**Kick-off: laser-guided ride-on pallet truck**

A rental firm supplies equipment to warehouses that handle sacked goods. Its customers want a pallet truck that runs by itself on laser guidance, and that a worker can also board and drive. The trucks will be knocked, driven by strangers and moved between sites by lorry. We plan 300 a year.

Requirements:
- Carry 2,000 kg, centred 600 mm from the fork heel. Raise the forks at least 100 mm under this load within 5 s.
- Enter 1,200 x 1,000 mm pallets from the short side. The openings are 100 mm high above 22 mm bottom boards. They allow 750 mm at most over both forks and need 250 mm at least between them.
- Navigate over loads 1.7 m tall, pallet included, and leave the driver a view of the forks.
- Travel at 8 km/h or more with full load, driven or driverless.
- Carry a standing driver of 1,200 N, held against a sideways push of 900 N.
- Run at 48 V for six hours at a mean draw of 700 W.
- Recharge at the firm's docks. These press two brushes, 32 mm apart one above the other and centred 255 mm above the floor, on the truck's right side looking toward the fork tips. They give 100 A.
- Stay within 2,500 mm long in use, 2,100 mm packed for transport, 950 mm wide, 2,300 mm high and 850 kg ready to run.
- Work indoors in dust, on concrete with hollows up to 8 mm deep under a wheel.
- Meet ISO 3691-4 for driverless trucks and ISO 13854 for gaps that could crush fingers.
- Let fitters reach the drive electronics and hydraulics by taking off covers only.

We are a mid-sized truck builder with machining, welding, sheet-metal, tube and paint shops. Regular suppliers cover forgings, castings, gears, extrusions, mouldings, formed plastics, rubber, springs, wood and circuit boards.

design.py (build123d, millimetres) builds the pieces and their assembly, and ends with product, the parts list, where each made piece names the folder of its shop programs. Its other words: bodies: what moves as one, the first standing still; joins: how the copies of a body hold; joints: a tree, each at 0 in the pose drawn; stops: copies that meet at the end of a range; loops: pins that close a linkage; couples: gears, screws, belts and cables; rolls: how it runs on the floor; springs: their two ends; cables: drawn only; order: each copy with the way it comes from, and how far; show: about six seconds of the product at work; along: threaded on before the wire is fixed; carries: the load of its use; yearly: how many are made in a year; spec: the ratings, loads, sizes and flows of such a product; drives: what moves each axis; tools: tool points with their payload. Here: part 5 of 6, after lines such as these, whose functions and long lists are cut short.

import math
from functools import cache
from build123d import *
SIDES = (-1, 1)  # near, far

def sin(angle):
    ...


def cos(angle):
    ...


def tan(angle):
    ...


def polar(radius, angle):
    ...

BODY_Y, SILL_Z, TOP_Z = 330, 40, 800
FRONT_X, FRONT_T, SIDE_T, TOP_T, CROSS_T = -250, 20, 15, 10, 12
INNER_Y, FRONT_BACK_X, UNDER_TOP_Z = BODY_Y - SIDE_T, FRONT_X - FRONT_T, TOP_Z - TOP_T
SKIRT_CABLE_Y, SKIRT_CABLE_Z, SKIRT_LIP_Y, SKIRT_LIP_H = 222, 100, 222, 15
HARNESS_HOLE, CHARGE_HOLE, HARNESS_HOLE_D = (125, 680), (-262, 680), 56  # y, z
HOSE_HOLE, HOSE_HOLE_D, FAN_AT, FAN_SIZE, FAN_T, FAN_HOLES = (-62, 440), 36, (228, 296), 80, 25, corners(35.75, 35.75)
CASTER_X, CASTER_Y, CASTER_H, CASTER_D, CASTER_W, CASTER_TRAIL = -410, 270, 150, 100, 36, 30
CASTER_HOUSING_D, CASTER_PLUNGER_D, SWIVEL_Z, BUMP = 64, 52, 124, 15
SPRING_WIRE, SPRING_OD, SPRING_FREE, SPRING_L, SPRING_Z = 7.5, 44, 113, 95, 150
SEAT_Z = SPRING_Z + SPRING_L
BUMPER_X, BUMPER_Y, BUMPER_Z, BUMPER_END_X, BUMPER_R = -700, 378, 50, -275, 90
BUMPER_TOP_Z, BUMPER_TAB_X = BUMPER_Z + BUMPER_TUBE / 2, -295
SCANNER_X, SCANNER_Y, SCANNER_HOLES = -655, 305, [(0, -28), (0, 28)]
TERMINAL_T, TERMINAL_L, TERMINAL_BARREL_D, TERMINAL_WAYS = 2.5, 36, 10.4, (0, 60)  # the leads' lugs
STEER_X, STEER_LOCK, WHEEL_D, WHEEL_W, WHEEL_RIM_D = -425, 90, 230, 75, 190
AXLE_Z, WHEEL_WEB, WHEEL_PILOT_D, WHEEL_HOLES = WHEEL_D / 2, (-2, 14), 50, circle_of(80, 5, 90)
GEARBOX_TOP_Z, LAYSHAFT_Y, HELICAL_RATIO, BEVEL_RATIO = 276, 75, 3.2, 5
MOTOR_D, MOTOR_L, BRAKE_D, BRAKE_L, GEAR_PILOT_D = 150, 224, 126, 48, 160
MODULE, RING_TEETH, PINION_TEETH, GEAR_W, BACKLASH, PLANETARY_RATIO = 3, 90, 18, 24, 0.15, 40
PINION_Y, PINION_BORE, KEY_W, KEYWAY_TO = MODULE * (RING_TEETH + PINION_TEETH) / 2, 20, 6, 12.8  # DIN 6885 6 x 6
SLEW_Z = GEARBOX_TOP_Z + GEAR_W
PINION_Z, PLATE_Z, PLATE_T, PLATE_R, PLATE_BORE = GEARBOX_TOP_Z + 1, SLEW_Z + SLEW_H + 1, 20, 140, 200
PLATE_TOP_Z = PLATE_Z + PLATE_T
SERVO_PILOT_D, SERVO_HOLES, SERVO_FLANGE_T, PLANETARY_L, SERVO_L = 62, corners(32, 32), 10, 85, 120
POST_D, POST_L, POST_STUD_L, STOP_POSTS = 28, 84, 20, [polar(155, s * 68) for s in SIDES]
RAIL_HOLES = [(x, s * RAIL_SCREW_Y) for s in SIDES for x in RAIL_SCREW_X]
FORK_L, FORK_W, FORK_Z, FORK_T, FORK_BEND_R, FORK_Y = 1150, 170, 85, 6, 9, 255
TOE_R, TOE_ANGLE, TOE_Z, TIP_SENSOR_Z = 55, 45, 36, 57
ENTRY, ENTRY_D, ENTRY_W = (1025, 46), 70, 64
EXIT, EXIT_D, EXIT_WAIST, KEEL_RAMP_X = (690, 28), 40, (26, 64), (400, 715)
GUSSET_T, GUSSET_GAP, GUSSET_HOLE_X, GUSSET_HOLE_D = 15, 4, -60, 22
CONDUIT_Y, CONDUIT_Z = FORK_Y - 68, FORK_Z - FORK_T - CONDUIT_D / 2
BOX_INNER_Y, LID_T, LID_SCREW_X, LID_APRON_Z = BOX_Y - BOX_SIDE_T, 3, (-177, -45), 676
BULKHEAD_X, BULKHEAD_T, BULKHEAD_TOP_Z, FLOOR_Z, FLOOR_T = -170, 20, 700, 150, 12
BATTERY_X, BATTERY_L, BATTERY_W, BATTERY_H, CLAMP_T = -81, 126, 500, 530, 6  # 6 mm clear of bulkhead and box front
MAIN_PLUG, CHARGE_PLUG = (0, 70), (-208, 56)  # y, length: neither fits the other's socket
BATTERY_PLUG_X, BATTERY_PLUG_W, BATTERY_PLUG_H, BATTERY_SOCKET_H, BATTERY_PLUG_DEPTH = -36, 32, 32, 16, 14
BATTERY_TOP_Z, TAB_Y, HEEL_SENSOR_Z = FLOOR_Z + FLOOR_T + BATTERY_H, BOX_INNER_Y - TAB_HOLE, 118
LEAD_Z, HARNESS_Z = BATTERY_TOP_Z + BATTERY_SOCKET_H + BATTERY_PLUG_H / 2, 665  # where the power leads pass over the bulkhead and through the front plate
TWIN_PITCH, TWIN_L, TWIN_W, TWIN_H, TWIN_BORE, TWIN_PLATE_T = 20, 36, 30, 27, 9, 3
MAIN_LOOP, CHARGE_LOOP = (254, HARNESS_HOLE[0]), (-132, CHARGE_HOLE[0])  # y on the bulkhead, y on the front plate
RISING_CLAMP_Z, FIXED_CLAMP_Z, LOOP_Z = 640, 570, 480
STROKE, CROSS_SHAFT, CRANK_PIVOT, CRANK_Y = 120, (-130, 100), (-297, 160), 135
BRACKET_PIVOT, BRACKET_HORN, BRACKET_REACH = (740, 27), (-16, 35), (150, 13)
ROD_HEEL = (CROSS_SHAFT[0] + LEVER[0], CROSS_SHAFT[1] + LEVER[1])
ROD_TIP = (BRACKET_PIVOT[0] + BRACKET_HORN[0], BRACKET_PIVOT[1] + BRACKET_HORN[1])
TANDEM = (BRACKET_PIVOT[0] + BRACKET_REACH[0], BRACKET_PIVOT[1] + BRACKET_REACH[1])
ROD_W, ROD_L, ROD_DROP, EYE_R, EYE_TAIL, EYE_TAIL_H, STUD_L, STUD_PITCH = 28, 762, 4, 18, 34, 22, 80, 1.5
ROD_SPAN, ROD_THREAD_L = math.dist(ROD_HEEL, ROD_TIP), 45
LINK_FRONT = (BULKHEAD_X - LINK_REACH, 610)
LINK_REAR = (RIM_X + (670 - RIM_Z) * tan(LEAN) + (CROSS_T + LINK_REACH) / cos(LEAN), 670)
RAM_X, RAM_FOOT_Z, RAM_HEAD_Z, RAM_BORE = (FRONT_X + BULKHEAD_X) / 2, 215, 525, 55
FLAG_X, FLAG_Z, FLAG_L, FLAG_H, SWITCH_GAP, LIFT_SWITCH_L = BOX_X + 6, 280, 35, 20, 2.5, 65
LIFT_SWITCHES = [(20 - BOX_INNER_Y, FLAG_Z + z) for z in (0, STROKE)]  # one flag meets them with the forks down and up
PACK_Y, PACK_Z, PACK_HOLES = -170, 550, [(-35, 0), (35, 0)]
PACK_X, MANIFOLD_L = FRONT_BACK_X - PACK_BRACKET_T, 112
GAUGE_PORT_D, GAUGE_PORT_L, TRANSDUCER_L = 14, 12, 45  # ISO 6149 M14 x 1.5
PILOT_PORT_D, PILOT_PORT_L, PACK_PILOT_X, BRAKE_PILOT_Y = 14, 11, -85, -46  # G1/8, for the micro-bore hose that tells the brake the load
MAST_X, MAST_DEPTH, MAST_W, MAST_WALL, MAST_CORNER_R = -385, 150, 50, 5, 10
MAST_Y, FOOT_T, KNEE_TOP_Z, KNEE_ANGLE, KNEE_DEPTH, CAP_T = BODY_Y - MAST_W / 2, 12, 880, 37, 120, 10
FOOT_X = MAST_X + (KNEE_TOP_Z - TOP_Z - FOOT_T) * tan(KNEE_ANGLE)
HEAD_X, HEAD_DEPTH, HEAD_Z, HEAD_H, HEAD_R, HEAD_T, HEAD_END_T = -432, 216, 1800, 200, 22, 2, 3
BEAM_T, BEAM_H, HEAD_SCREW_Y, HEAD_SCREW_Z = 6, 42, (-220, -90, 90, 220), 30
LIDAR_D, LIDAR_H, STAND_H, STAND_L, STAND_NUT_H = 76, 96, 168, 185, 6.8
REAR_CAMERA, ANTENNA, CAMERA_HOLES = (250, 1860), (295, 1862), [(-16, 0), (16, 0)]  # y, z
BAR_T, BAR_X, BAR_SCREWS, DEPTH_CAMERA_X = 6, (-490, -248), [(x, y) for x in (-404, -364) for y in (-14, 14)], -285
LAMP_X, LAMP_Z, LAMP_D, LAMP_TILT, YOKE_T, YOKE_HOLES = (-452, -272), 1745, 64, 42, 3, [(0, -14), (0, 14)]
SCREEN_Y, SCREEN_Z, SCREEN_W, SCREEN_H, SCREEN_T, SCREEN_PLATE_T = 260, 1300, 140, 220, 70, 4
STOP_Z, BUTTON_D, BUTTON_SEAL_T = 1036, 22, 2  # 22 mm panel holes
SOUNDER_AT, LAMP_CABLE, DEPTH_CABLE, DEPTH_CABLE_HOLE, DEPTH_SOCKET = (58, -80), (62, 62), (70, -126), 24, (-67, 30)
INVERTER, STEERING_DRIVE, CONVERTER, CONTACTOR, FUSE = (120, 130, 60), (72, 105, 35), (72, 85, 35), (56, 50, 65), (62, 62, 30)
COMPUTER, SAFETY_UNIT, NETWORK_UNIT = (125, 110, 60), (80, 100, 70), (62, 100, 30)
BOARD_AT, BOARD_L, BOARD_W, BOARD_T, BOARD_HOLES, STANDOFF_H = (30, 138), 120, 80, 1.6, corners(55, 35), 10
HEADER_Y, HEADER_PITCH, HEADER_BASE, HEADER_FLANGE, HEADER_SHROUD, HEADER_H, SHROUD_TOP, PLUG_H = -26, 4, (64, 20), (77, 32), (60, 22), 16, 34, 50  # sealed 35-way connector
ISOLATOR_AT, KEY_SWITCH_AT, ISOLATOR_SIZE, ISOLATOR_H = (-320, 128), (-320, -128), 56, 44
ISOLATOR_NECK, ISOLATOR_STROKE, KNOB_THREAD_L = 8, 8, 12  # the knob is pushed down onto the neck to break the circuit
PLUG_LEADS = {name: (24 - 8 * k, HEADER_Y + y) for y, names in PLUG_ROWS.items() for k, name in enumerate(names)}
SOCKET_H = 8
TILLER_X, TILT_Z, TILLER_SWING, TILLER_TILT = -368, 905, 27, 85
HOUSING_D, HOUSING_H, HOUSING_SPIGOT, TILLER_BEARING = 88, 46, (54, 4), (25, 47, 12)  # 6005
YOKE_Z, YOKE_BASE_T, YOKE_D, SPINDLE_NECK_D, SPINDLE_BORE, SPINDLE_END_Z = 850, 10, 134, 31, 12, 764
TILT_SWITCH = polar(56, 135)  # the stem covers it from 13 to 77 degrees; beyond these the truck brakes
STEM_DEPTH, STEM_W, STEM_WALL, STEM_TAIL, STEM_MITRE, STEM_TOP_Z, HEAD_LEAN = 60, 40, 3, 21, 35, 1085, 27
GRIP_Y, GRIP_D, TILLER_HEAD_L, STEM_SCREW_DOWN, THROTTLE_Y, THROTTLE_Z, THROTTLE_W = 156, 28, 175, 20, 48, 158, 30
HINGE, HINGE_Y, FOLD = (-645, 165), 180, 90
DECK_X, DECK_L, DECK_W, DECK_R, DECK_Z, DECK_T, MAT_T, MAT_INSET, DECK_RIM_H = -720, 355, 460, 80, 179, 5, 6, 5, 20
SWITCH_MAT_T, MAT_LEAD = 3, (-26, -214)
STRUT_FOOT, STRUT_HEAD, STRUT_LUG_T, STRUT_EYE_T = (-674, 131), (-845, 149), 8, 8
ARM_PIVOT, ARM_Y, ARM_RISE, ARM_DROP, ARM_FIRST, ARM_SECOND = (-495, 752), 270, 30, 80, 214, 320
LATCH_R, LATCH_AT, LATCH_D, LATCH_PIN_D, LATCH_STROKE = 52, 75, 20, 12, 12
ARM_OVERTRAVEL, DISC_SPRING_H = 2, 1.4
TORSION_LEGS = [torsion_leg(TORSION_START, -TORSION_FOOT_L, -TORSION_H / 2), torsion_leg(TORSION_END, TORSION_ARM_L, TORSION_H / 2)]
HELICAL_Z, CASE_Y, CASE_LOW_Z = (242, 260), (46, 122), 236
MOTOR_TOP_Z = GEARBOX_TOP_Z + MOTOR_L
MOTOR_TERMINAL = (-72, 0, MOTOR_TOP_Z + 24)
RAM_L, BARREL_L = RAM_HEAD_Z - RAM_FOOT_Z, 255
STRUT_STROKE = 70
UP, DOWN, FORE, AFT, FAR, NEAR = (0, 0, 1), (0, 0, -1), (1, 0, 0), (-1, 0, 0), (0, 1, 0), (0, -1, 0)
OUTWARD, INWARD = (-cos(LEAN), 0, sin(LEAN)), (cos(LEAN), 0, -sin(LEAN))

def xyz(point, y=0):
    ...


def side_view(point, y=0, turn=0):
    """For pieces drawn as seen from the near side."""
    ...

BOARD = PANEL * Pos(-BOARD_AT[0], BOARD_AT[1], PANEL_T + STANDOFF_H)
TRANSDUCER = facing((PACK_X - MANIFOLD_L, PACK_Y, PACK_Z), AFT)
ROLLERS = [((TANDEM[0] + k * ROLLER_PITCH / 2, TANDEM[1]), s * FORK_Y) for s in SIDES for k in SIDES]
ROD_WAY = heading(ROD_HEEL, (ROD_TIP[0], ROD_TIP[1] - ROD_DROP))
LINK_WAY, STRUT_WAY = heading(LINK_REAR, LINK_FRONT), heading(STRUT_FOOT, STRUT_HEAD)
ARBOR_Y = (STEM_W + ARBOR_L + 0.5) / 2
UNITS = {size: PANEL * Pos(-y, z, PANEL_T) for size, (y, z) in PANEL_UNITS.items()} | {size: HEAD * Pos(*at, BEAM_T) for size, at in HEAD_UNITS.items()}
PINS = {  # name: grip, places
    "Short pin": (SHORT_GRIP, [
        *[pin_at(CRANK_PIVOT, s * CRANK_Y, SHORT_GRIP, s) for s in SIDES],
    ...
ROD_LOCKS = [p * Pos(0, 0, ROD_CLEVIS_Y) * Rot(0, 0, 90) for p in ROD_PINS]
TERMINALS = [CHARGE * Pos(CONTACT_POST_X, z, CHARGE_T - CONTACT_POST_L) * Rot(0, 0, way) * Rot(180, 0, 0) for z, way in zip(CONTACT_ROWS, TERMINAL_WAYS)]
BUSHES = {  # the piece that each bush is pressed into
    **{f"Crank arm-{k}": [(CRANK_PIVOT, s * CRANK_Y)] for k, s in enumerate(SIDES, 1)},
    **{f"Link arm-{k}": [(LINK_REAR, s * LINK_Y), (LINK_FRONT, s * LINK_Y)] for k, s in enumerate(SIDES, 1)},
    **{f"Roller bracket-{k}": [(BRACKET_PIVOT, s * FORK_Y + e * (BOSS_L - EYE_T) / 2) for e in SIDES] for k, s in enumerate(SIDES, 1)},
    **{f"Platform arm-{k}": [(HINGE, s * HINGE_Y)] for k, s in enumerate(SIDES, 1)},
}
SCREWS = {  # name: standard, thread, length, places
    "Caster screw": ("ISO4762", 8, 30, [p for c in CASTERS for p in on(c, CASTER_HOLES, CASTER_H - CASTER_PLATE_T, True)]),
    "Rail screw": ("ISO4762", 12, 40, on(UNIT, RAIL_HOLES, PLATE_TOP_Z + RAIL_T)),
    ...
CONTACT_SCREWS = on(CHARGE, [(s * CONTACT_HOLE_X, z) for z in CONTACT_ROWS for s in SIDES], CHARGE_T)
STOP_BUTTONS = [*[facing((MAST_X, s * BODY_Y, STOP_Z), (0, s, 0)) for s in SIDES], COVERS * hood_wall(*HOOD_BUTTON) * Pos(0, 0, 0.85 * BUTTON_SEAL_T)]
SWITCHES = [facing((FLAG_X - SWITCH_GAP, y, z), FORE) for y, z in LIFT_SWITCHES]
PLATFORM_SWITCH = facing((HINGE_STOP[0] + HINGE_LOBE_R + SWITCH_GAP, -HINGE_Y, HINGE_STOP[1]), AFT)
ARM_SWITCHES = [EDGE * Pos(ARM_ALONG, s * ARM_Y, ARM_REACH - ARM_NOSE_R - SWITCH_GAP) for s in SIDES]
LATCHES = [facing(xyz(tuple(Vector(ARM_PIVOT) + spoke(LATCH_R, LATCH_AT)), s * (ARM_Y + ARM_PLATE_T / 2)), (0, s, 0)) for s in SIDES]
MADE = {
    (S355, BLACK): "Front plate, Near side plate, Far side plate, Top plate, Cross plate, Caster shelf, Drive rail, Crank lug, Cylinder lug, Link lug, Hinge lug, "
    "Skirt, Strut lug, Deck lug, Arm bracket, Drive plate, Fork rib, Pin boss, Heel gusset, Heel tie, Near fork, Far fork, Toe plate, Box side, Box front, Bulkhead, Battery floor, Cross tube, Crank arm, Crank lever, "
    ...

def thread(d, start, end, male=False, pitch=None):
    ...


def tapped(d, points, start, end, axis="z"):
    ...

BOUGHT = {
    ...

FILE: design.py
    # Liquid thread lock would crack the plastic covers.
    **{name: {"bought": f"{standard} M{d}x{length} with {'nylon locking patch' if name in ('Cover screw', 'Hood screw', 'Cap screw', 'Board cover screw') else 'thread lock'}"}
       for name, (standard, d, length, _) in SCREWS.items()},
}
pieces = {name: {"folder": name.lower().replace(" ", "_"), "material": material, "finish": finish} for (material, finish), names in MADE.items() for name in names.split(", ")} | BOUGHT
pieces["Rod stud"]["threads"] = [thread(20, (0, 0, STUD_L), (0, 0, 10), True, STUD_PITCH)]
pieces["Push rod"]["threads"] = [thread(20, (0, 0, 0), (0, 0, ROD_THREAD_L), pitch=STUD_PITCH)]
pieces["Stop post"]["threads"] = [thread(16, (0, 0, POST_STUD_L), (0, 0, 3.5), True)]
pieces["Drive plate"]["threads"] = tapped(16, STOP_POSTS, 0, PLATE_T) + tapped(6, [(x, PINION_Y + y) for x, y in SERVO_HOLES], PLATE_T, 0) + tapped(12, RAIL_HOLES, PLATE_T, 0)


def each(name, *numbers):
    return [f"{name}-{k}" for k in numbers]


def first(*names):
    return [f"{name}-1" for name in names]


def every(name, count=None):
    return each(name, *range(1, (count or len(SCREWS[name][3])) + 1))


def pair(name, k):
    return each(name, 2 * k - 1, 2 * k)


HOSTS = [host for host, seats in BUSHES.items() for _ in seats]
ALL_PINS = [f"{name}-{k}" for name, (_, places) in PINS.items() for k in range(1, len(places) + 1)]
CLIPS = {name: f"Pin circlip-{k}" for k, name in enumerate(ALL_PINS, 1)}
BOTH = list(zip((1, 2), SIDES, ("near", "far")))  # copy number, sign of y, name
FORKS, UPRIGHTS, SIDE_PLATES = (first(f"Near {name}", f"Far {name}") for name in ("fork", "upright", "side plate"))


def bushes(*hosts):
    return [f"Bush-{k}" for k, host in enumerate(HOSTS, 1) if host in hosts]


def bushed(*hosts):
    return [*hosts, *bushes(*hosts)]


def pinned(*names):
    return [copy for name in names for copy in (name, CLIPS[name])]


bodies = {
    "frame": first("Front plate"),
    "drive unit": first("Slewing inner ring", "Ring gear", "Traction gearbox", "Traction motor stator", "Traction brake", "Traction encoder") + every("Inner ring screw"),
    "drive wheel": first("Traction output shaft", "Drive wheel hub", "Drive tyre") + every("Wheel screw"),
    "layshaft": first("Traction layshaft"),
    "traction rotor": first("Traction motor rotor"),
    "pinion": first("Steering output shaft", "Pinion", "End washer", "Pinion screw"),
    "steering rotor": first("Steering motor rotor"),
    "barrel": first("Cylinder barrel"),
    "ram": first("Cylinder rod"),
    "crank": first("Cross tube") + bushed(*every("Crank arm", 2)) + every("Crank lever", 4) + every("Shaft bush", 4) + each("Rod pin", 1, 2) + each("Rod spring pin", 1, 2),
    "upper link": first("Link tube") + bushed(*every("Link arm", 2)),
    "load frame": FORKS + first("Box front", "Bulkhead", "Battery floor", "Battery", "Battery clamp", "Lid", "Cross shaft")
    + every("Toe plate", 2) + every("Toe band", 2) + every("Box side", 2) + each("Cylinder lug", 3, 4) + each("Link lug", 3, 4) + each("Cover tab", *range(5, 11))
    + every("Clamp screw") + every("Lid screw") + every("Shaft screw") + every("Shaft washer", 2) + every("Pallet sensor", 3) + every("Sensor nut", 3)
    + every("Fork rib", 4) + every("Fork conduit", 2) + every("Heel gusset", 2) + first("Switch flag", "Battery plug", "Charging plug") + every("Edge trim", 2)
    + every("Heel tie", 2) + every("Gusset grommet", 2)
    + each("Cable clamp", 1, 3, 5) + each("Clamp plate", 1, 3) + first("Cable clamp screw", "Clamp stack screw")
    + every("Pin boss", 12) + every("Fork pin", 6) + every("Fork spring pin", 6) + pinned("Short pin-4", "Long pin-2"),
    "tiller yoke": first("Tiller spindle", "Spindle circlip", "Tiller encoder hub", "Yoke base") + every("Yoke ear", 2) + every("Tiller bearing inner ring", 2)
    + every("Spring arbor", 2) + every("Tiller spring", 2) + every("Tilt switch", 2) + each("Switch nut", 5, 6) + pinned("Long pin-3"),
    "tiller": first("Tiller stem", "Stem bush", "Tilt stop", "Tiller head", "Belly button") + every("Throttle wing", 2) + every("Tiller head screw"),
    "platform": first("Deck", "Deck rim", "Switch mat", "Mat") + bushed(*every("Platform arm", 2)) + every("Platform stop", 2) + ["Deck lug-1", "Shoulder screw-2"],
    "gas spring tube": first("Gas spring tube"),
    "gas spring rod": first("Gas spring rod"),
    "isolator knob": first("Isolator plunger", "Isolator knob"),
}
for k, s, name in BOTH:
    ends = range(4 * k - 3, 4 * k + 1)
    bodies[f"{name} caster plunger"] = each("Caster plunger", k)
    bodies[f"{name} caster"] = each("Caster fork", k)
    bodies[f"{name} caster wheel"] = each("Caster wheel", k)
    bodies[f"{name} rod"] = each("Rod eye", k, k + 2) + each("Rod bush", k, k + 2) + [f"Rod stud-{k}", f"Rod lock nut-{k}", f"Push rod-{k}"]
    bodies[f"{name} bracket"] = bushed(f"Roller bracket-{k}") + [f"Rod pin-{k + 2}", f"Rod spring pin-{k + 2}"] + pinned(f"Long pin-{k + 3}")
    bodies[f"{name} rocker"] = pair("Rocker plate", k) + pair("Rocker bush", k) + pair("Roller axle", k) + each("Roller bearing inner ring", *ends) + each("Roller shim", *ends)
    bodies[f"{name} entry roller"] = each("Entry roller", k)
    bodies[f"{name} exit roller"] = each("Exit roller", k)
    bodies[f"{name} guard arm"] = [f"Arm hub-{k}", f"Arm tube-{k}", f"Arm pad-{k}", f"Latch body-{k}"]
    bodies[f"{name} latch"] = each("Latch pin", k)
for k in range(1, 5):
    bodies[f"roller {k}"] = [f"Roller hub-{k}", f"Roller tyre-{k}", *pair("Roller bearing outer ring", k)]


def joined(how, base, *copies):
    return [[copy, base, how] for copy in copies]


joins = [  # all welds are MIG fillets or butts
    *joined("weld", "Front plate-1", *SIDE_PLATES, "Top plate-1", *every("Crank lug", 4), *each("Cylinder lug", 1, 2), *every("Gap guard", 2)),
    *joined("weld", "Cross plate-1", *SIDE_PLATES, "Top plate-1", *each("Link lug", 1, 2), *every("Arm bracket", 2), *each("Cover tab", 3, 4)),
    *joined("weld", "Skirt-1", *SIDE_PLATES, *every("Hinge lug", 4), "Strut lug-1", *every("Scanner shelf", 2)),
    *joined("weld", "Bumper tube-1", *every("Scanner shelf", 2), *every("Bumper tab", 2)),
    *joined("weld", "Box front-1", *FORKS, *every("Box side", 2), "Battery floor-1", *every("Heel gusset", 2)),
    *joined("weld", "Bulkhead-1", *every("Box side", 2), "Battery floor-1", *each("Cylinder lug", 3, 4), *each("Link lug", 3, 4), *every("Heel gusset", 2)),
    *joined("weld", "Battery floor-1", *every("Heel gusset", 2)),
    *joined("weld", "Box side-1", "Switch flag-1"),
    *joined("weld", "Cross tube-1", *every("Crank arm", 2), *every("Crank lever", 4)),
    *joined("weld", "Link tube-1", *every("Link arm", 2)),
    *joined("weld", "Yoke base-1", "Tiller spindle-1", *every("Yoke ear", 2)),
    *joined("weld", "Deck-1", "Deck rim-1", "Deck lug-1", *every("Platform arm", 2)),
    *joined("weld", "Head cover-1", *every("Head end", 2)),
    *joined("weld", "Far upright-1", "Screen plate-1"),
    *joined("glue", "Switch mat-1", "Deck-1", "Mat-1"),
    *joined("glue", "Bumper tube-1", "Safety edge-1"),
    *joined("glue", "Bulkhead-1", *every("Edge trim", 2)),
    *joined("press", "Battery-1", "Battery plug-1", "Charging plug-1"),
    *joined("solder", "IO board-1", "IO header-1"),
    *joined("snap", "IO header-1", "IO plug-1"),
    *joined("press", "Drive plate-1", "Ring dowel-1"),
    *joined("press", "Cross tube-1", *every("Shaft bush", 4)),
    *joined("press", "Top plate-1", *every("Mast dowel", 4)),
    *joined("press", "Tiller housing-1", "Swing stop-1", *every("Tiller bearing outer ring", 2)),
    *joined("press", "Tiller spindle-1", *every("Tiller bearing inner ring", 2)),
    *joined("clamp", "Tiller spindle-1", "Tiller encoder hub-1"),
    *joined("press", "Tiller stem-1", "Tilt stop-1", "Stem bush-1"),
    *joined("snap", "Tiller spindle-1", "Spindle circlip-1"),
    *[[f"Bush-{k}", host, "press"] for k, host in enumerate(HOSTS, 1)],
    *[[f"{name} bush-{k}", f"{name} {host}-{k}", "press"] for name, host in (("Rod", "eye"), ("Rocker", "plate")) for k in range(1, 5)],
    *[[f"Fork spring pin-{k}", f"{host}-{k}", "press"] for host in ("Pin boss", "Fork pin") for k in range(1, 7)],
    *[[f"Rod spring pin-{k}", copy, "press"] for k, host in enumerate(each("Crank lever", 2, 3) + every("Roller bracket", 2), 1) for copy in (host, f"Rod pin-{k}")],
    *[[clip, name, "snap"] for name, clip in CLIPS.items()],
]
for k, s, name in BOTH:
    joins += [
        *joined("weld", SIDE_PLATES[k - 1], "Top plate-1", f"Caster shelf-{k}", f"Drive rail-{k}", f"Bumper tab-{k}", f"Cover tab-{k}"),
        *joined("weld", FORKS[k - 1], f"Toe plate-{k}", f"Toe band-{k}", f"Box side-{k}", *pair("Fork rib", k), f"Fork conduit-{k}", f"Heel gusset-{k}", *each("Pin boss", *range(k, 13, 2))),
        *joined("weld", f"Heel tie-{k}", FORKS[k - 1], f"Box side-{k}", f"Fork rib-{3 * k - 2}"),
        *joined("solder", f"Charging contact-{k}", f"Contact post-{k}"),  # silver braze
        *joined("glue", f"Cable lug-{k}", f"Lug sleeve-{k}"),
        *joined("press", f"Contact post-{k}", f"Terminal boot-{k}"),
        *joined("press", SIDE_PLATES[k - 1], *pair("Blanking plug", k)),
        *joined("weld", f"Toe plate-{k}", f"Toe band-{k}"),
        *joined("weld", f"Box side-{k}", *each("Cover tab", *range(3 * k + 2, 3 * k + 5))),
        *joined("weld", f"Rod stud-{k}", f"Rod eye-{k}"),
        *joined("weld", f"Push rod-{k}", f"Rod eye-{k + 2}"),
        *joined("weld", f"Mast knee-{k}", f"Mast foot-{k}", UPRIGHTS[k - 1]),
        *joined("weld", UPRIGHTS[k - 1], f"Mast cap-{k}"),
        *joined("weld", f"Arm hub-{k}", f"Arm tube-{k}"),
        *joined("glue", f"Arm tube-{k}", f"Arm pad-{k}"),
        *joined("press", f"Arm bracket-{k}", f"Arm pivot-{k}", f"Arm stop-{k}"),
        *joined("press", f"Platform arm-{k}", f"Platform stop-{k}"),
        *[[axle, plate, "press"] for axle in pair("Roller axle", k) for plate in pair("Rocker plate", k)],
    ]
for k in range(1, 5):
    joins += [
        *joined("overmould", f"Roller hub-{k}", f"Roller tyre-{k}"),
        *joined("press", f"Roller hub-{k}", *pair("Roller bearing outer ring", k)),
        *joined("press", f"Roller axle-{k}", *pair("Roller bearing inner ring", k)),
    ]


def hinge(name, base, at, axis=FAR, moves=None, **more):
    return {"name": name, "type": "hinge", "on": base, "moves": moves or name, "at": list(at), "axis": list(axis), **more}


def slide(name, base, moves, at, axis, travel, **more):
    return {**hinge(name, base, at, axis, moves, range=travel, **more), "type": "slide"}


def loop(one, other, at):
    return {"between": [one, other], "at": list(at), "axis": list(FAR)}


BRACKET_SWING = 50
joints = [
    hinge("steering", "frame", (STEER_X, 0, SLEW_Z), UP, "drive unit", range=[-STEER_LOCK, STEER_LOCK]),
    hinge("traction", "drive unit", (STEER_X, 0, AXLE_Z), FAR, "drive wheel"),
    hinge("layshaft", "drive unit", (STEER_X, LAYSHAFT_Y, HELICAL_Z[0]), UP),
    hinge("traction rotor", "drive unit", (STEER_X, 0, MOTOR_TOP_Z), UP),
    hinge("pinion", "frame", (STEER_X, PINION_Y, PLATE_TOP_Z), UP),
    hinge("steering rotor", "frame", (STEER_X, PINION_Y, PLATE_TOP_Z + PLANETARY_L), UP),
    hinge("barrel", "frame", (RAM_X, 0, RAM_FOOT_Z)),
    slide("lift", "barrel", "ram", (RAM_X, 0, RAM_FOOT_Z + BARREL_L), UP, [0, STROKE]),
    hinge("crank", "frame", xyz(CRANK_PIVOT)),
    hinge("cross shaft", "crank", xyz(CROSS_SHAFT), FAR, "load frame"),
    hinge("upper link", "frame", xyz(LINK_REAR)),
    hinge("tiller swivel", "frame", (TILLER_X, 0, TOP_Z + HOUSING_H / 2), UP, "tiller yoke", range=[-TILLER_SWING, TILLER_SWING], holds_by=first("Friction pad", "Yoke base")),
    hinge("tiller tilt", "tiller yoke", (TILLER_X, 0, TILT_Z), NEAR, "tiller", range=[0, TILLER_TILT]),
    hinge("platform", "frame", xyz(HINGE), range=[0, FOLD]),
    hinge("gas spring tube", "frame", xyz(STRUT_FOOT)),
    slide("gas spring", "gas spring tube", "gas spring rod", xyz(STRUT_HEAD), xyz(polar(1, STRUT_WAY)), [0, STRUT_STROKE]),
    slide("isolator", "frame", "isolator knob", (*ISOLATOR_AT, TOP_Z), DOWN, [0, ISOLATOR_STROKE], holds_by=first("Isolator plunger", "Battery isolator")),
]
loops = [loop("ram", "load frame", (RAM_X, 0, RAM_HEAD_Z)), loop("upper link", "load frame", xyz(LINK_FRONT)), loop("gas spring rod", "platform", xyz(STRUT_HEAD))]
stops = [
    *[{"joint": "tiller swivel", "at": s * TILLER_SWING, "between": first("Yoke base", "Swing stop")} for s in SIDES],
    *[{"joint": "tiller tilt", "at": at, "between": first("Tilt stop", "Yoke ear")} for at in (0, TILLER_TILT)],
    *[{"joint": "platform", "at": at, "between": first("Platform stop", "Hinge lug")} for at in (0, FOLD)],
]

for k, s, name in BOTH:
    y = s * FORK_Y
    joints += [
        slide(f"{name} suspension", "frame", f"{name} caster plunger", (CASTER_X, s * CASTER_Y, CASTER_H), UP, [0, BUMP]),
        hinge(f"{name} caster", f"{name} caster plunger", (CASTER_X, s * CASTER_Y, SWIVEL_Z - 6), UP),
        hinge(f"{name} caster wheel", f"{name} caster", (CASTER_X + CASTER_TRAIL, s * CASTER_Y, CASTER_D / 2)),
        hinge(f"{name} rod", "crank", xyz(ROD_HEEL, y)),
        hinge(f"{name} bracket", "load frame", xyz(BRACKET_PIVOT, y)),
        # The floor keeps the tandem level through the whole stroke; its range is given with the forks up
        hinge(f"{name} rocker", f"{name} bracket", xyz(TANDEM, y), range=[-BRACKET_SWING - 6, 6], after={"lift": STROKE}, holds_by="load"),
        hinge(f"{name} entry roller", "load frame", xyz(ENTRY, y)),
        hinge(f"{name} exit roller", "load frame", xyz(EXIT, y)),
        hinge(f"{name} guard arm", "frame", xyz(ARM_PIVOT, s * ARM_Y), NEAR, range=[-ARM_OVERTRAVEL, ARM_DROP], after={f"{name} latch": LATCH_STROKE}, holds_by=[f"Latch pin-{k}", f"Arm bracket-{k}"]),
        slide(f"{name} latch", f"{name} guard arm", f"{name} latch", LATCHES[k - 1].position, (0, s, 0), [0, LATCH_STROKE]),
        *[hinge(f"roller {n}", f"{name} rocker", xyz(*ROLLERS[n - 1])) for n in (2 * k - 1, 2 * k)],
    ]
    loops.append(loop(f"{name} rod", f"{name} bracket", xyz(ROD_TIP, y)))
    stops += [{"joint": f"{name} guard arm", "at": at, "between": [f"Arm hub-{k}", f"Arm stop-{k}"]} for at in (-ARM_OVERTRAVEL, ARM_DROP)]
    stops += [{"joint": f"{name} suspension", "at": at, "between": [f"Caster plunger-{k}", f"Caster plate-{k}"]} for at in (0, BUMP)]

couples = [
    {"follows": "pinion", "drive": "steering", "ratio": -RING_TEETH / PINION_TEETH, "between": first("Pinion", "Ring gear")},
    {"follows": "steering rotor", "drive": "pinion", "ratio": PLANETARY_RATIO, "between": first("Steering motor rotor", "Steering output shaft"), "unit": True},
    {"follows": "layshaft", "drive": "traction", "ratio": BEVEL_RATIO, "between": first("Traction layshaft", "Traction output shaft"), "unit": True},
    {"follows": "traction rotor", "drive": "layshaft", "ratio": -HELICAL_RATIO, "between": first("Traction motor rotor", "Traction layshaft"), "unit": True},
]
springs = []
for k, s, name in BOTH:
    foot, arm = (list((side_view((TILLER_X, TILT_Z), s * ARBOR_Y) * Pos(tip)).position) for _, tip in TORSION_LEGS)
    springs += [
        {"copy": f"Caster spring-{k}", "from": [f"{name} caster plunger", [CASTER_X, s * CASTER_Y, SPRING_Z]], "to": ["frame", [CASTER_X, s * CASTER_Y, SEAT_Z]]},
        {"copy": f"Tiller spring-{k}", "from": ["tiller yoke", foot], "to": ["tiller", arm]},
    ]

# ---------------------------------------------------------------- wiring
# 48 V rail: battery 105 Ah with its own 200 A fuse -> plug -> isolator -> 125 A fuse -> main contactor -> inverter (120 A, 25 mm2);
#   from the contactor back through the fuse box: 50 A fuse -> power pack (10 mm2), 20 A fuse -> steering drive (4 mm2).
#   Ahead of the contactor: 10 A fuse -> converter (2.5 mm2); 5 A fuse -> the logic of both drives (1 mm2), so they stay awake through a stop,
#   and the inverter charges the DC link from it before the contactor closes. All returns meet at the inverter's minus; the frame carries no current.
# Charging, 100 A: copper bar -> brazed post -> lug -> plug -> the battery's charging socket, which its BMS keeps dead until the charger answers.
# 24 V rail: converter, 12.5 A -> fan, IO board (3 A) and, up the far upright, safety controller, computer and switch.
#   The IO board feeds its four sensors, tiller head and tiller encoder. All its leads end in one sealed, keyed and latched plug.
# Traction motor, its brake and encoder: inverter. Steering motor and its encoder: steering drive.
# IO board outputs: pump contactor, lowering valve, both spot lamps, sounder. Inputs: the heel's pallet sensor, two lift switches, pressure transducer.
#   The lift pauses as the pallet leaves the floor and weighs it; over 105 bar, 110% of the rated load, it sets it down again and doesn't travel.
# CAN: computer -> down the far upright -> inverter (with the BMS on a stub) -> steering drive -> IO board -> tiller head and tiller encoder.
# Ethernet with 24 V: switch -> computer, lidar, depth camera, rear camera, screen; computer -> safety controller.
# Safety controller, all on two channels.
#   In: three stop buttons, safety edge, both scanners, mode key, tilt switches (dead man), platform switch, switch mat, both arm switches,
#   both fork tips' sensors, the tiller encoder's second channel, and speed, direction and steering angle from the drives' encoder outputs,
#   by which it picks the scanners' fields.
#   Out: safe torque off of each drive (the brake closes with it), the main contactor's coil, and the "stop" loop, which alone feeds
#   the pump's contactor and the lowering valve. Every stop opens that loop, so the forks stand on the check valve.
#   A scanner asks for a braked, steered stop, then takes the torque off; buttons and edge also drop the main contactor.
#   It watches these limits, and brakes the truck when one is passed:
#   - The scanners don't see the fork lane. In automatic, full speed is for travel platform first; forks first the limit is 0.3 m/s (ISO 3691-4),
#     with sounder and spot lamp on, and either tip sensor stops the truck 0.4 m short of what it sees. In a turn the tips keep under 0.3 m/s sideways.
#   - By hand it travels only with the platform down and a rider on the mat, and over 6 km/h only with both arms up. Nobody walks with it:
#     with the platform folded or empty the throttle is dead. There is no automatic travel with a rider.
#   - Speed falls with the steering angle, to keep 0.1 g sideways: 2.7 m/s up to 10 degrees, 1.6 at 30, 1.1 at 90.
#   - The tiller's full swing gives 90 degrees up to 1.1 m/s, and 10 at full speed; the wheel follows the tiller's second channel within 5 degrees.
PLUS, MINUS, SIGNAL, SAFETY = "red rubber", "black rubber", "grey rubber", "yellow rubber"
LOWER_BORE, UPPER_BORE = TWIN_H / 2, 1.5 * TWIN_H


def cable(d, finish, *route):
    """A run through corners, each rounded to 3.3 diameters. A name gives the body that holds the corners after it, and a number a larger radius for them."""
    body, radius, knots, through = "frame", 0, [], []
    for item in route:
        if isinstance(item, str):
            body = item
        elif isinstance(item, (int, float)):
            radius = item
        else:
            knots.append((body, Vector(item), max(radius, 3.3 * d)))
    ways = [(b - a).normalized() for (_, a, _), (_, b, _) in zip(knots, knots[1:])]
    for (body, point, radius), come, go in zip(knots, ways[:1] + ways, ways + ways[-1:]):
        lead = radius * tan(come.get_angle(go) / 2)
        spots = [(point - come * lead, come), (point + go * lead, go)] if lead > 1 else [(point, go)]
        through += [[body, [round(v, 2) for v in spot], [round(v, 4) for v in way]] for spot, way in spots]
    return {"d": d, "finish": finish, "through": through}


def socket(unit, along, row, rise):
    """The way out of a boxed unit's upper (1) or lower (-1) socket, and the corner above it."""
    return [tuple((UNITS[unit] * Pos(along, row * 0.28 * unit[1], unit[2] + SOCKET_H + z)).position) for z in (0, rise)]


def into(*way):
    return socket(*way)[::-1]


def plug(name, rise):
    """The corner above a lead's place in the IO plug, and that place."""
    return [tuple((BOARD * Pos(*PLUG_LEADS[name], BOARD_T + PLUG_H + z)).position) for z in (rise, 0)]


def hung(loop, bore, rising, fixed, top, way_out, gathered=False):
    """Down from top through a clamp on the bulkhead, round the loop, and up through a clamp on the front plate. bore: the inner (-1) or outer (1) one;
    rising, fixed: how far the lead lies off each plate. Signal leads are gathered between the power leads above it."""
    spread = bore * math.copysign(TWIN_PITCH / 2, loop[0] - loop[1])
    down, up = (BULKHEAD_X - rising, loop[0] + spread), (FRONT_X + fixed, loop[1] - spread)
    radius = math.dist(down, up) / 2 - 0.5
    out = (up[0], loop[1] - spread / 4) if gathered else up
    return [(*down, top), (*down, RISING_CLAMP_Z - TWIN_W / 2), "frame", radius, (*down, LOOP_Z - radius), (*up, LOOP_Z - radius),
            0, (*up, FIXED_CLAMP_Z + TWIN_W), (*out, FIXED_CLAMP_Z + 2 * TWIN_W), (*out, way_out)]


def from_battery(battery_socket, loop, bore, rising, fixed, way_out, above=0):
    """From a battery plug along the pack, over the bulkhead and into a loop. Unplugged, the lead folds back clear of the battery's way out."""
    y, length = battery_socket
    x, z = BATTERY_X + BATTERY_PLUG_X + 7 * bore * math.copysign(1, loop[0] - loop[1]), LEAD_Z + above
    run = hung(loop, bore, rising, fixed, z, way_out, gathered=above > 0)
    return ["load frame", (x, y + length / 2, z), (x, run[0][1], z), *run]


def from_forks(start, lane, bore, shift, way_out):
    """Up the corner between bulkhead and box side, and over into the main loop's signal clamp, where two leads share a bore."""
    x, y, top = BULKHEAD_X - 5 - 5 * lane, BOX_INNER_Y - 6, RISING_CLAMP_Z + 46 - 6 * lane
    return ["load frame", *start, (x, *start[-1][1:]), (x, start[-1][1], 190), (x, y, 290), (x, y, top), *hung(MAIN_LOOP, bore, UPPER_BORE + shift, LOWER_BORE - shift, top, way_out, gathered=True)]


def along_fork(side, top=138):
    """From a tip sensor through the conduit, and up ahead of the cross tube."""
    y = side * CONDUIT_Y
    return [(FORK_L - 46, side * FORK_Y, TIP_SENSOR_Z), (1086, side * FORK_Y, TIP_SENSOR_Z), (1068, y, CONDUIT_Z), (-92, y, CONDUIT_Z), (-92, y, top)]


def through_gussets(start, shift):
    """Across under the battery floor from y = start to the far side; shift: how far back and up the lead lies in the grommets."""
    return [(GUSSET_HOLE_X - shift, y, HEEL_SENSOR_Z + shift) for y in (start, CONDUIT_Y + 2 - shift)]


def up_mast(side, lane, row, low, high):
    """Through the duct, the knee and the upright; lanes count from the rear, rows from the inside."""
    x, y, crank = MAST_X - 42 + 8 * lane, side * (MAST_Y - 9 + 11 * row), FOOT_X - MAST_X
    return [(x + crank, y, low), (x + crank, y, TOP_Z + FOOT_T), (x, y, KNEE_TOP_Z), (x, y, high)]


def to_safety(side, lane, row, low, terminal):
    """Up the mast to the safety controller. Each lead has a level of its own; the near ones cross behind the lidar's stand."""
    rise = 28 + 5 * terminal
    level = socket(SAFETY_UNIT, 0, side, rise)[1][2]
    across = [(HEAD_X - 74, y, level) for y in (-220, 60)] * (side < 0)
    return [*up_mast(side, lane, row, low, level), *across, *into(SAFETY_UNIT, 6 * terminal - 24, side, rise)]


def from_tilt_switch(side, lane, terminal):
    """Round the yoke's ear, down the hollow spindle, and over the power pack."""
    x, z, low = TILLER_X + TILT_SWITCH[0], TILT_Z + TILT_SWITCH[1], YOKE_Z + YOKE_BASE_T + 4
    round_ear = [(x, side * 67.5, z), (x, side * 82, z), (TILLER_X + 46, side * 72, low), (TILLER_X + 42, side * 30, low), (TILLER_X + 3, side * 30, low), (TILLER_X + 3, side * 2, low)]
    level = 768 + 2 * side
    return cable(3, SAFETY, "tiller yoke", *round_ear, "frame", (TILLER_X + 3, side * 2, 738 + 2 * side), (-378, -50, 738 + 2 * side), (-378, -100, level), *to_safety(-1, lane, 0, level, terminal))


def from_skirt(side, x, y, z):
    """In through a grommet, and up behind the drive plate."""
    return [(x, side * y, z), (x, side * y, 400), (x + 75, side * (y + 70), 530)]


def behind(place, *depths):
    return [tuple((place * Pos(0, 0, -depth)).position) for depth in depths]


def to_lug(place):
    return [tuple((place * Pos(TERMINAL_L + reach, 0, 5)).position) for reach in (33, 0)]


MOTOR_POST, ENCODER_TOP_Z = (STEER_X + MOTOR_TERMINAL[0], 0, MOTOR_TERMINAL[2]), MOTOR_TOP_Z + BRAKE_L + 28
SERVO_PLUG_Z, SWITCH_END_Z = PLATE_TOP_Z + PLANETARY_L + SERVO_L - 19, TOP_Z - 26
ISOLATOR_STUD_Z = UNDER_TOP_Z - ISOLATOR_H
PACK_PILOT, BRAKE_PILOT, PILOT_ARCH_Z = (PACK_X + PACK_PILOT_X, PACK_Y + 55 + PILOT_PORT_L, PACK_Z), (STEER_X, BRAKE_PILOT_Y, MOTOR_TOP_Z + BRAKE_L + PILOT_PORT_L), 626
PACK_RELAY_Z, LIDAR_PLUG_Z = PACK_Z + 150, HEAD_Z + BEAM_T + STAND_H - 10
MAT_LEAD_AT, DEPTH_CABLE_AT = (DECK_X + MAT_LEAD[0], MAT_LEAD[1]), (HEAD_X + DEPTH_CABLE[0], DEPTH_CABLE[1])
cables = [
    # Hose from the power pack to the cylinder
    cable(12, MINUS, (PACK_X - 30, PACK_Y + 66, PACK_Z), (PACK_X - 30, -60, PACK_Z), (-320, *HOSE_HOLE), (RAM_X, *HOSE_HOLE), (RAM_X, -100, 365),
          "barrel", (RAM_X, -100, RAM_FOOT_Z + 58), (RAM_X, -46, RAM_FOOT_Z + 58)),
    # Micro-bore hose, DN 2, from the power pack to the brake; its arch is the slack for the steering
    cable(5, MINUS, 20, PACK_PILOT, *[(PACK_PILOT[0], PACK_PILOT[1] + 24, z) for z in (PACK_Z, PILOT_ARCH_Z)], "drive unit", (*BRAKE_PILOT[:2], PILOT_ARCH_Z), BRAKE_PILOT),
    # 48 V
    cable(9, PLUS, *from_battery(MAIN_PLUG, MAIN_LOOP, 1, LOWER_BORE, UPPER_BORE, HARNESS_Z), (ISOLATOR_AT[0], 115, HARNESS_Z), (ISOLATOR_AT[0], 115, ISOLATOR_STUD_Z)),
    cable(9, MINUS, *from_battery(MAIN_PLUG, MAIN_LOOP, -1, LOWER_BORE, UPPER_BORE, HARNESS_Z), (-388, 135, HARNESS_Z), *into(INVERTER, 4, 1, 42)),
    cable(9, PLUS, (ISOLATOR_AT[0] - 14, 146, ISOLATOR_STUD_Z), (ISOLATOR_AT[0] - 14, 146, 708), (-398, 174, 700), *into(FUSE, 18, 1, 82)),
    cable(9, PLUS, *socket(FUSE, 18, -1, 74), *into(CONTACTOR, 16, -1, 39)),
    cable(9, PLUS, *socket(CONTACTOR, 16, 1, 31), *into(INVERTER, 44, 1, 36)),
    cable(7, PLUS, *socket(CONTACTOR, -8, 1, 26), *into(FUSE, 4, 1, 61)),
    cable(7, PLUS, *socket(FUSE, -14, 1, 60), (-380, 200, 720), (-380, 90, 750), (PACK_X - 42, 70, 760), (PACK_X - 42, -240, 760), (PACK_X - 42, -240, PACK_RELAY_Z)),
    cable(7, MINUS, *socket(INVERTER, -12, 1, 26), (-372, 166, 760), (-366, 90, 760), (PACK_X - 70, 50, 760), (PACK_X - 70, -240, 760), (PACK_X - 70, -240, PACK_RELAY_Z)),
    cable(5, PLUS, *socket(FUSE, -4, -1, 36), *into(STEERING_DRIVE, 8, 1, 31)),
    cable(5, MINUS, *socket(INVERTER, -42, 1, 22), *into(STEERING_DRIVE, 20, 1, 47)),
    cable(4, PLUS, *socket(FUSE, -18, -1, 24), *into(CONVERTER, 20, -1, 19)),
    cable(4, MINUS, *socket(INVERTER, -22, 1, 30), *into(CONVERTER, 6, -1, 55)),
    cable(3, PLUS, *socket(FUSE, 7, -1, 44), *into(INVERTER, 28, 1, 14)),
    cable(3, PLUS, *socket(FUSE, -11, -1, 18), *into(STEERING_DRIVE, -8, 1, 13)),
    *[cable(9, finish, *from_battery(CHARGE_PLUG, CHARGE_LOOP, bore, LOWER_BORE, LOWER_BORE, CHARGE_HOLE[1]), (-299, CHARGE_HOLE[0] - bore * TWIN_PITCH / 2, CHARGE_HOLE[1]),
            (x, y, 590), (*to_lug(lug)[0][:2], 385), *to_lug(lug))
      for finish, bore, x, y, lug in ((PLUS, -1, -312, -284, TERMINALS[1]), (MINUS, 1, -292, -297, TERMINALS[0]))],
    # Motors: the traction leads arch over the steering axis
    cable(16, "orange rubber", *socket(INVERTER, 42, -1, 174), (-520, 112, 605), "drive unit", (MOTOR_POST[0], 0, 605), MOTOR_POST),
    cable(6, SIGNAL, *socket(INVERTER, 22, -1, 26), (-400, 92, 490), (STEER_X, 92, 612), "drive unit", (STEER_X, 0, 612), (STEER_X, 0, ENCODER_TOP_Z)),
    cable(7, "orange rubber", *socket(STEERING_DRIVE, 0, -1, 54), (-375, 262, SERVO_PLUG_Z), (STEER_X, 262, SERVO_PLUG_Z), (STEER_X, PINION_Y + 42, SERVO_PLUG_Z)),
    # 24 V and CAN in the drive frame
    cable(5, SIGNAL, *socket(CONVERTER, -10, 1, 38), *plug("supply", 19)),
    cable(3, SIGNAL, *socket(CONVERTER, -24, -1, 14), (-335, 304, 540), (-335, 304, FAN_AT[1]), (-283, 304, FAN_AT[1]), (-283, FAN_AT[0] + FAN_SIZE / 2, FAN_AT[1])),
    cable(5, SIGNAL, *from_battery(MAIN_PLUG, MAIN_LOOP, 1, UPPER_BORE + 2, LOWER_BORE - 2, 683, 10), (-284, 115, 683), (-305, 101, 683), (-362, 101, 655), (-362, 184, 640), *into(INVERTER, -30, 1, 20)),
    cable(4, SIGNAL, *socket(INVERTER, -40, -1, 16), *into(STEERING_DRIVE, 20, -1, 41)),
    cable(4, SIGNAL, *socket(STEERING_DRIVE, 0, 1, 34), *plug("CAN", 15)),
    cable(6, SIGNAL, "tiller", (TILLER_X - 18, 0, STEM_TOP_Z - 2 * STEM_SCREW_DOWN), (TILLER_X - 18, 0, TILT_Z - 10), "tiller yoke", (TILLER_X - 2.5, 0, YOKE_Z + 14),
          "frame", (TILLER_X - 2.5, 0, 738), (-356, 110, 738), (-360, 226, 740), *plug("tiller head", 21)),
    cable(4, SIGNAL, (TILLER_X, 26, 778), (TILLER_X, 170, 778), (-355, 234, 760), *plug("tiller angle", 15)),
    cable(4, SIGNAL, (PACK_X - 56, -240, PACK_RELAY_Z), (PACK_X - 56, -240, 757), (PACK_X - 56, 80, 757), (-354, 100, 693), *plug("pump", 15)),
    cable(4, SIGNAL, (PACK_X - 85, PACK_Y - 95, PACK_Z), (PACK_X - 85, -284, PACK_Z), (PACK_X - 78, -284, 757), (PACK_X - 78, 70, 757), (-361, 100, 693), *plug("valve", 21)),
    cable(4, SIGNAL, *behind(TRANSDUCER, -TRANSDUCER_L, -TRANSDUCER_L - 22), (-404, -100, 640), (-366, -100, 706), (-366, 90, 706), (-366, 130, 693), *plug("pressure", 26)),
    cable(4, SIGNAL, *from_forks([(-46, 0, HEEL_SENSOR_Z), *through_gussets(0, 0), (-92, 180, 144)], 2, 1, -2.5, 690), (-284, 115, 690), (-312, 130, 681), (-354, 130, 681), *plug("heel", 15)),
    *[cable(4, SIGNAL, *behind(switch, LIFT_SWITCH_L, LIFT_SWITCH_L + 18), (-302, -212, z), (-278, -200, 366 + k), (-278, 68 + k, 366 + k), (-278, 68 + k, 681 - k),
            (-360 - k, 80, 681 - k), *plug(name, 20 + k))
      for name, switch, (_, z), k in zip(("forks down", "forks up"), SWITCHES, LIFT_SWITCHES, (0, 6))],
    # Up the far upright: 24 V, CAN to the computer, lamps and sounder
    cable(8, SIGNAL, *socket(CONVERTER, -24, 1, 39), *to_safety(1, 2, 0, 700, 9)),
    cable(6, SIGNAL, *socket(INVERTER, -28, -1, 36), (-382, 307, 450), *up_mast(1, 2, 1, 660, 1940), (-360, 220, 1940), (-360, -60, 1940), *into(COMPUTER, 30, 1, 66)),
    cable(4, SIGNAL, *plug("lamps", 21)[::-1], (-360, 284, 693), (-320, 286, 693), *up_mast(1, 7, 0, 715, 1870), *[(HEAD_X + LAMP_CABLE[0], LAMP_CABLE[1], z) for z in (1870, 1775)], (-364, 0, 1757),
          (LAMP_X[1] - 28 * cos(LAMP_TILT), 0, LAMP_Z + 28 * sin(LAMP_TILT))),
    cable(4, MINUS, *[(x + s * reach * cos(LAMP_TILT), 8, LAMP_Z + reach * sin(LAMP_TILT)) for x, s, reach in ((LAMP_X[0], 1, 28), (LAMP_X[0], 1, 60), (LAMP_X[1], -1, 60), (LAMP_X[1], -1, 28))]),
    cable(4, SIGNAL, *plug("sounder", 15)[::-1], (-354, 278, 688), (-326, 296, 688), *up_mast(1, 8, 0, 715, 1880), *[(HEAD_X + SOUNDER_AT[0], SOUNDER_AT[1], z) for z in (1880, HEAD_Z + 26)]),
    # The safety controller's outputs: main contactor; each drive, whose encoder signal returns in the same lead; pump and lowering valve
    cable(5, SAFETY, *socket(CONTACTOR, -16, -1, 52), (-403, 230, 620), *to_safety(1, 0, 0, 680, 3)),
    cable(6, SAFETY, *socket(INVERTER, -14, -1, 24), (-370, 296, 450), *to_safety(1, 1, 0, 640, 4)),
    cable(6, SAFETY, *socket(STEERING_DRIVE, -20, 1, 27), *to_safety(1, 3, 0, 580, 5)),
    cable(5, SAFETY, *plug("stop", 26)[::-1], *to_safety(1, 4, 0, 681, 6)),
    # Its inputs
    *[cable(6, MINUS, (SCANNER_X, s * (SCANNER_Y - 46), 103), (SCANNER_X, s * SKIRT_CABLE_Y, 103), *from_skirt(s, -530, SKIRT_CABLE_Y, 103), *to_safety(s, 3, 1, 650, 1)) for s in SIDES],
    *[cable(4, SAFETY, *behind(STOP_BUTTONS[k - 1], 24, 38.5), (MAST_X, s * 291.5, STOP_Z + 40), (MAST_X - 2, s * 296, STOP_Z + 55), *to_safety(s, 5, 0, 0, 0)[3:]) for k, s, _ in BOTH],
    *[cable(4, SAFETY, *behind(ARM_SWITCHES[k - 1], 45, 62), *to_safety(s, 8, 1, 735, 2)) for k, s, _ in BOTH],
    cable(4, SAFETY, *behind(STOP_BUTTONS[2], 24, 52), (-440, -140, 720), (-402, -140, 712), (-402, -270, 705), *to_safety(-1, 0, 0, 730, 3)),
    cable(4, MINUS, (BUMPER_X - 25, -SKIRT_CABLE_Y - 3, BUMPER_TOP_Z), (BUMPER_X - 25, -SKIRT_CABLE_Y - 3, 96), *from_skirt(-1, -538, SKIRT_CABLE_Y + 3, 96), *to_safety(-1, 2, 1, 650, 4)),
    cable(4, SAFETY, "platform", (*MAT_LEAD_AT, DECK_Z + DECK_T), (*MAT_LEAD_AT, HINGE[1] - 2), "frame", xyz(HINGE, MAT_LEAD[1]), (HINGE[0], 3 - SKIRT_CABLE_Y, 96),
          *from_skirt(-1, -544, SKIRT_CABLE_Y - 3, 96), *to_safety(-1, 1, 1, 650, 5)),
    cable(4, SAFETY, *behind(PLATFORM_SWITCH, 45, 72), (-552, -SKIRT_CABLE_Y, 250), *from_skirt(-1, -552, SKIRT_CABLE_Y, 0)[1:], *to_safety(-1, 0, 1, 650, 6)),
    cable(4, SAFETY, (*KEY_SWITCH_AT, SWITCH_END_Z), (*KEY_SWITCH_AT, 752), (-304, -200, 752), *to_safety(-1, 9, 0, 752, 7)),
    *[cable(4, SAFETY, *from_forks(start, k, -1, shift, z), (-288, 135, z), (x, 150, z + 22), (x, 262, z + 36), *[(x, 296, z + 36)] * k, *to_safety(1, lane, 0, z + 50 + 20 * k, 7 + k))
      for k, (start, shift, x, z, lane) in enumerate((([*along_fork(-1, HEEL_SENSOR_Z + 3), *through_gussets(-CONDUIT_Y, 3), (-92, 175, 138)], -2.3, -324, 690, 6), (along_fork(1), 2.3, -318, 684, 9)))],
    cable(4, SAFETY, (TILLER_X - 10, 24, 778), (TILLER_X - 10, 240, 778), (-296, 280, 766), *to_safety(1, 9, 1, 766, -1)),
    from_tilt_switch(-1, 1, 8),
    from_tilt_switch(1, 4, 9),
    # In the head
    cable(4, SIGNAL, *socket(SAFETY_UNIT, -30, -1, 18), *into(COMPUTER, -46, 1, 28)),
    cable(6, SIGNAL, *socket(NETWORK_UNIT, 16, -1, 60), (-364, -90, 1902), *into(COMPUTER, 46, 1, 30)),
    cable(6, SIGNAL, *socket(NETWORK_UNIT, 4, -1, 75), (-372, 0, 1917), (HEAD_X, 0, 1917), (HEAD_X, 0, LIDAR_PLUG_Z)),
    cable(6, SIGNAL, *socket(NETWORK_UNIT, 22, -1, 44), (-345, 0, 1888), *[(*DEPTH_CABLE_AT, z) for z in (1888, 1770)], (DEPTH_CAMERA_X, DEPTH_CABLE[1], 1770),
          *[(DEPTH_CAMERA_X, y, HEAD_Z + DEPTH_SOCKET[1]) for y in (DEPTH_CABLE[1], DEPTH_SOCKET[0])]),
    cable(6, SIGNAL, *socket(NETWORK_UNIT, -16, 1, 24), (-450, *REAR_CAMERA), (HEAD_X - HEAD_DEPTH / 2, *REAR_CAMERA)),
    cable(6, SIGNAL, *socket(NETWORK_UNIT, -4, 1, 40), *[(-420, MAST_Y, z) for z in (1882, SCREEN_Z)], (MAST_X - MAST_DEPTH / 2 - SCREEN_PLATE_T, MAST_Y, SCREEN_Z)),
    *[cable(3, MINUS, *socket(NETWORK_UNIT, 16, s, 30 + 20 * (s < 0)), (-352, s * ANTENNA[0], ANTENNA[1]), (HEAD_X + HEAD_DEPTH / 2 - 12, s * ANTENNA[0], ANTENNA[1])) for s in SIDES],
]

# ---------------------------------------------------------------- order of assembly


def put(copies, way=None, travel=60, *then):
    """Several copies that don't touch each other come from one side; further moves lead on outward."""
    step = {"put": [copies] if isinstance(copies, str) else list(copies)}
    if then:
        return [step | {"path": [[travel * v for v in way], *map(list, then)]}]
    return [step | {"from": list(way), "travel": travel} if way else step]


def group(name, *steps):
    return [{"group": name, "steps": sum(steps, [])}]


def axis_of(place):
    return [round(v, 6) for v in Plane(place).z_dir]


def fitted(name, places, travel, numbers=None, then=()):
    """Each copy comes in along its own axis."""
    ways = {}
    for k in numbers or range(1, len(places) + 1):
        ways.setdefault(tuple(axis_of(places[k - 1])), []).append(f"{name}-{k}")
    return [step for way, copies in ways.items() for step in put(copies, way, travel, *then)]


def screwed(name, *numbers, travel=None, then=()):
    return fitted(name, SCREWS[name][3], travel or SCREWS[name][2] + 2, numbers, then)


def pin_in(name, *numbers, then=()):
    grip, places = PINS[name]
    clips = [put(CLIPS[f"{name}-{k}"], [-v for v in axis_of(places[k - 1])], 5, *then) for k in numbers]
    return fitted(name, places, grip + 8, numbers, then) + sum(clips, [])


def locked(name, places, k, way, travel):
    """A flush pin, and its spring pin after it."""
    return put(f"{name} pin-{k}", way, travel) + put(f"{name} spring pin-{k}", [round(v, 6) for v in Plane(places[k - 1]).x_dir], 45)


def clamped(k, way):
    """The cable clamps on the bulkhead (1) or the front plate (2)."""
    stack = put(each("Cable clamp", k, k + 2), way) + put(f"Cable clamp-{k + 4}", way) + put(each("Clamp plate", k, k + 2), way)
    return stack + screwed("Cable clamp screw", k) + screwed("Clamp stack screw", k)


def both(steps):
    """The same steps on the near and the far side."""
    return [step for k, s, name in BOTH for step in steps(k, (0, s, 0), (0, -s, 0), name)]


def roller(k):
    rings = [[f"Roller bearing inner ring-{n}", f"Roller bearing outer ring-{n}"] for n in (2 * k - 1, 2 * k)]
    return group(
        f"roller {k}", put(f"Roller hub-{k}"), [{"put": [f"Roller tyre-{k}"], "in_place": "poured"}], put(f"Roller axle-{k}", FAR, 90), put(rings[0], NEAR, 30), put(rings[1], FAR, 30),
        put(f"Roller shim-{2 * k - 1}", NEAR, 12), put(f"Roller shim-{2 * k}", FAR, 12))


def roller_leg(k, out, inward, name):
    return [
        *roller(2 * k - 1), *roller(2 * k),
        *[step for n in (2 * k - 1, 2 * k) for step in group(f"rocker plate {n}", put(f"Rocker plate-{n}"), put(f"Rocker bush-{n}", out, 12))],
        *group(f"{name} tandem", put(f"@rocker plate {2 * k - 1}"), put(f"@roller {2 * k - 1}", FAR, 20), put(f"@roller {2 * k}", FAR, 20), put(f"@rocker plate {2 * k}", FAR, 20)),
        *group(f"{name} rod end", put(f"Rod eye-{k}"), put(f"Rod stud-{k}", FORE, 20), put(f"Rod bush-{k}", out, 35), put(f"Rod lock nut-{k}", polar_x(ROD_WAY), 50)),
        *group(f"{name} rod", put(f"Push rod-{k}"), put(f"Rod eye-{k + 2}", FORE, 20), put(f"Rod bush-{k + 2}", out, 35), put(f"@{name} rod end", polar_x(ROD_WAY + 180), 45)),
        *group(
            f"{name} leg", put(f"Roller bracket-{k}"), *[put(bush, (0, e, 0), 25) for bush, e in zip(bushes(f"Roller bracket-{k}"), SIDES)],
            put(f"@{name} tandem", DOWN, 70), pin_in("Long pin", k + 3), put(f"@{name} rod", AFT, 45), locked("Rod", ROD_LOCKS, k + 2, NEAR, 100)),
    ]


def polar_x(angle):
    return xyz(polar(1, angle))


order = sum([
    # The drive frame is welded, reamed in line through the side plates' tool holes, and coated.
    put("Front plate-1"),
    put(every("Crank lug", 4), AFT),
    put(each("Cylinder lug", 1, 2) + every("Gap guard", 2), FORE),
    group("cross plate", put("Cross plate-1"), put(each("Link lug", 1, 2), FORE), put(every("Arm bracket", 2), OUTWARD), put(each("Cover tab", 3, 4), OUTWARD)),
    both(lambda k, out, inward, name: put(SIDE_PLATES[k - 1], out) + put([f"Drive rail-{k}", f"Caster shelf-{k}"], inward, 30) + put(f"Cover tab-{k}", OUTWARD)),
    put("Top plate-1", UP),
    put("@cross plate", OUTWARD, 120),
    put("Skirt-1", AFT),
    put([*every("Hinge lug", 4), "Strut lug-1", *every("Scanner shelf", 2)], AFT),
    both(lambda k, out, inward, name: put(f"Bumper tab-{k}", out)),
    put("Bumper tube-1", DOWN),
    put(every("Mast dowel", 4), UP, 25),
    both(lambda k, out, inward, name: put([f"Arm pivot-{k}"], inward, 70) + put(f"Arm stop-{k}", out, 45)),
    # The electrics go in while the drive bay is empty; later each unit comes off the panel by itself, from the cover's side.
    group(
        "charging block", put("Charging block-1"),
        both(lambda k, out, inward, name: group(f"contact {k}", put(f"Charging contact-{k}"), put(f"Contact post-{k}", FAR, 10)) + put(f"@contact {k}", NEAR, 40)),
        fitted("Contact screw", CONTACT_SCREWS, 32), put(every("Contact nut", 4), FAR, 12)),
    put("@charging block", NEAR),
    put(every("Block sleeve", 4), NEAR, 25),
    screwed("Block screw"),
    *[group(f"lug {k}", put(f"Cable lug-{k}"), put(f"Lug sleeve-{k}", polar_x(way), 25)) + put(f"@lug {k}", FAR, 20) for k, way in enumerate(TERMINAL_WAYS, 1)],
    put(every("Terminal washer", 2), FAR, 20),
    screwed("Terminal screw"),
    put(every("Terminal boot", 2), FAR, 30),
    put(every("Arm switch", 2), INWARD, 25, (0, 0, -90), (-200, 0, 0)),
    put(each("Switch nut", 8, 9), INWARD, 32, (0, 0, -90), (-200, 0, 0)),
    put([*every("Lift switch", 2), "Hose grommet-1", *every("Harness grommet", 2)], FORE, 70),
    put("Switch nut-1", AFT, 20, (-400, 0, 0)),
    put("Switch nut-2", AFT, 20, (-400, 0, 0)),
    put(each("Switch nut", 3, 4), FORE, 35),
    put([*every("Skirt grommet", 2), "Platform switch-1"], AFT, 80),
    put("Switch nut-7", FORE, 25, (0, 0, -130)),
    put(first("Battery isolator", "Isolator plunger"), DOWN, 220, (-400, 0, 0)),
    group("board", put("IO board-1"), put("IO header-1", AFT, 10)),
    group(
        "panel", put("Electrical plate-1"), put(first("Traction inverter", "Steering drive", "Converter", "Main contactor", "Fuse box"), AFT), screwed("Drive box screw"),
        put(every("Standoff", 4), AFT, 10), put("@board", AFT), screwed("Board screw"), put(first("Cover gasket", "Header gasket"), AFT), put("Board cover-1", AFT),
        put(every("Board cover sleeve", 4), AFT), screwed("Board cover screw")),

    put("@panel", AFT, 10, (0, 0, -30), (0, -120, 0), (0, 0, -120), (-400, 0, 0)),
    put("IO plug-1", AFT, 25, (0, 0, -45), (-400, 0, 0)),
    screwed("Panel screw", travel=350),
    put("Fan-1", AFT, 20, (0, -120, 0), (-400, 0, 0)),
    screwed("Fan screw", travel=40, then=[(0, -120, 0), (-400, 0, 0)]),
    put(["Button nut-2", "Mode key switch-1"], UP, 30),
    put("Isolator knob-1", UP, 15),
    # Tiller
    group("yoke", put("Yoke base-1"), put("Tiller spindle-1", DOWN, 20), put(every("Yoke ear", 2), UP)),
    group(
        "tiller bearing", put("Tiller housing-1"), put("Swing stop-1", UP, 15), put(["Tiller bearing inner ring-2", "Tiller bearing outer ring-2"], UP, 20),
        put(first("Tiller bearing inner ring", "Tiller bearing outer ring"), DOWN, 20)),
    put("@tiller bearing", UP),
    screwed("Housing screw"),
    put(every("Friction spring", 2), UP),
    put(every("Friction pad", 2), UP),
    put("@yoke", UP, 100),
    put("Spindle circlip-1", DOWN, 40, (25, 0, 0), (0, 0, -760)),
    put(first("Tiller encoder", "Tiller encoder hub"), DOWN, 35, (25, 0, 0), (0, 0, -760)),
    screwed("Encoder screw", travel=790),
    both(lambda k, out, inward, name: group(f"{name} tiller spring", put(f"Spring arbor-{k}"), put(f"Tiller spring-{k}", out, 30)) + put(f"@{name} tiller spring", UP, 100)),
    group("stem", put("Tiller stem-1"), put("Stem bush-1", FAR, 45)),
    put("@stem", UP, 100),
    pin_in("Long pin", 3),
    put("Tilt stop-1", FAR, 125),
    both(lambda k, out, inward, name: put(f"Tilt switch-{k}", out, 45) + put(f"Switch nut-{k + 4}", out, 15)),
    put(first("Tiller head", "Belly button") + every("Throttle wing", 2), UP),
    screwed("Tiller head screw"),
    # Drive unit
    group(
        "steering gear", put(first("Steering gearbox", "Steering output shaft", "Steering motor stator", "Steering motor rotor", "Steering encoder")),
        put("Pinion-1", DOWN, 30), put("End washer-1", DOWN, 10), screwed("Pinion screw")),
    group(
        "drive plate", put("Drive plate-1"), put(every("Stop post", 2) + first("Ring dowel"), DOWN, 25),
        put(first("Slewing outer ring", "Slewing inner ring"), DOWN, 100), screwed("Outer ring screw"), put("@steering gear", UP, 92), screwed("Servo screw")),
    put("@drive plate", DOWN, 3, (-320, 0, 0)),
    screwed("Rail screw", then=[(-300, 0, 0)]),
    group(
        "drive unit", put(first("Traction gearbox", "Traction layshaft", "Traction output shaft", "Traction motor stator", "Traction motor rotor", "Traction brake", "Traction encoder")),
        put(first("Drive wheel hub", "Drive tyre"), NEAR), screwed("Wheel screw"), put("Ring gear-1", UP, 310)),
    put("@drive unit", DOWN, 560),
    screwed("Inner ring screw", travel=288, then=[(-300, 0, 0)]),
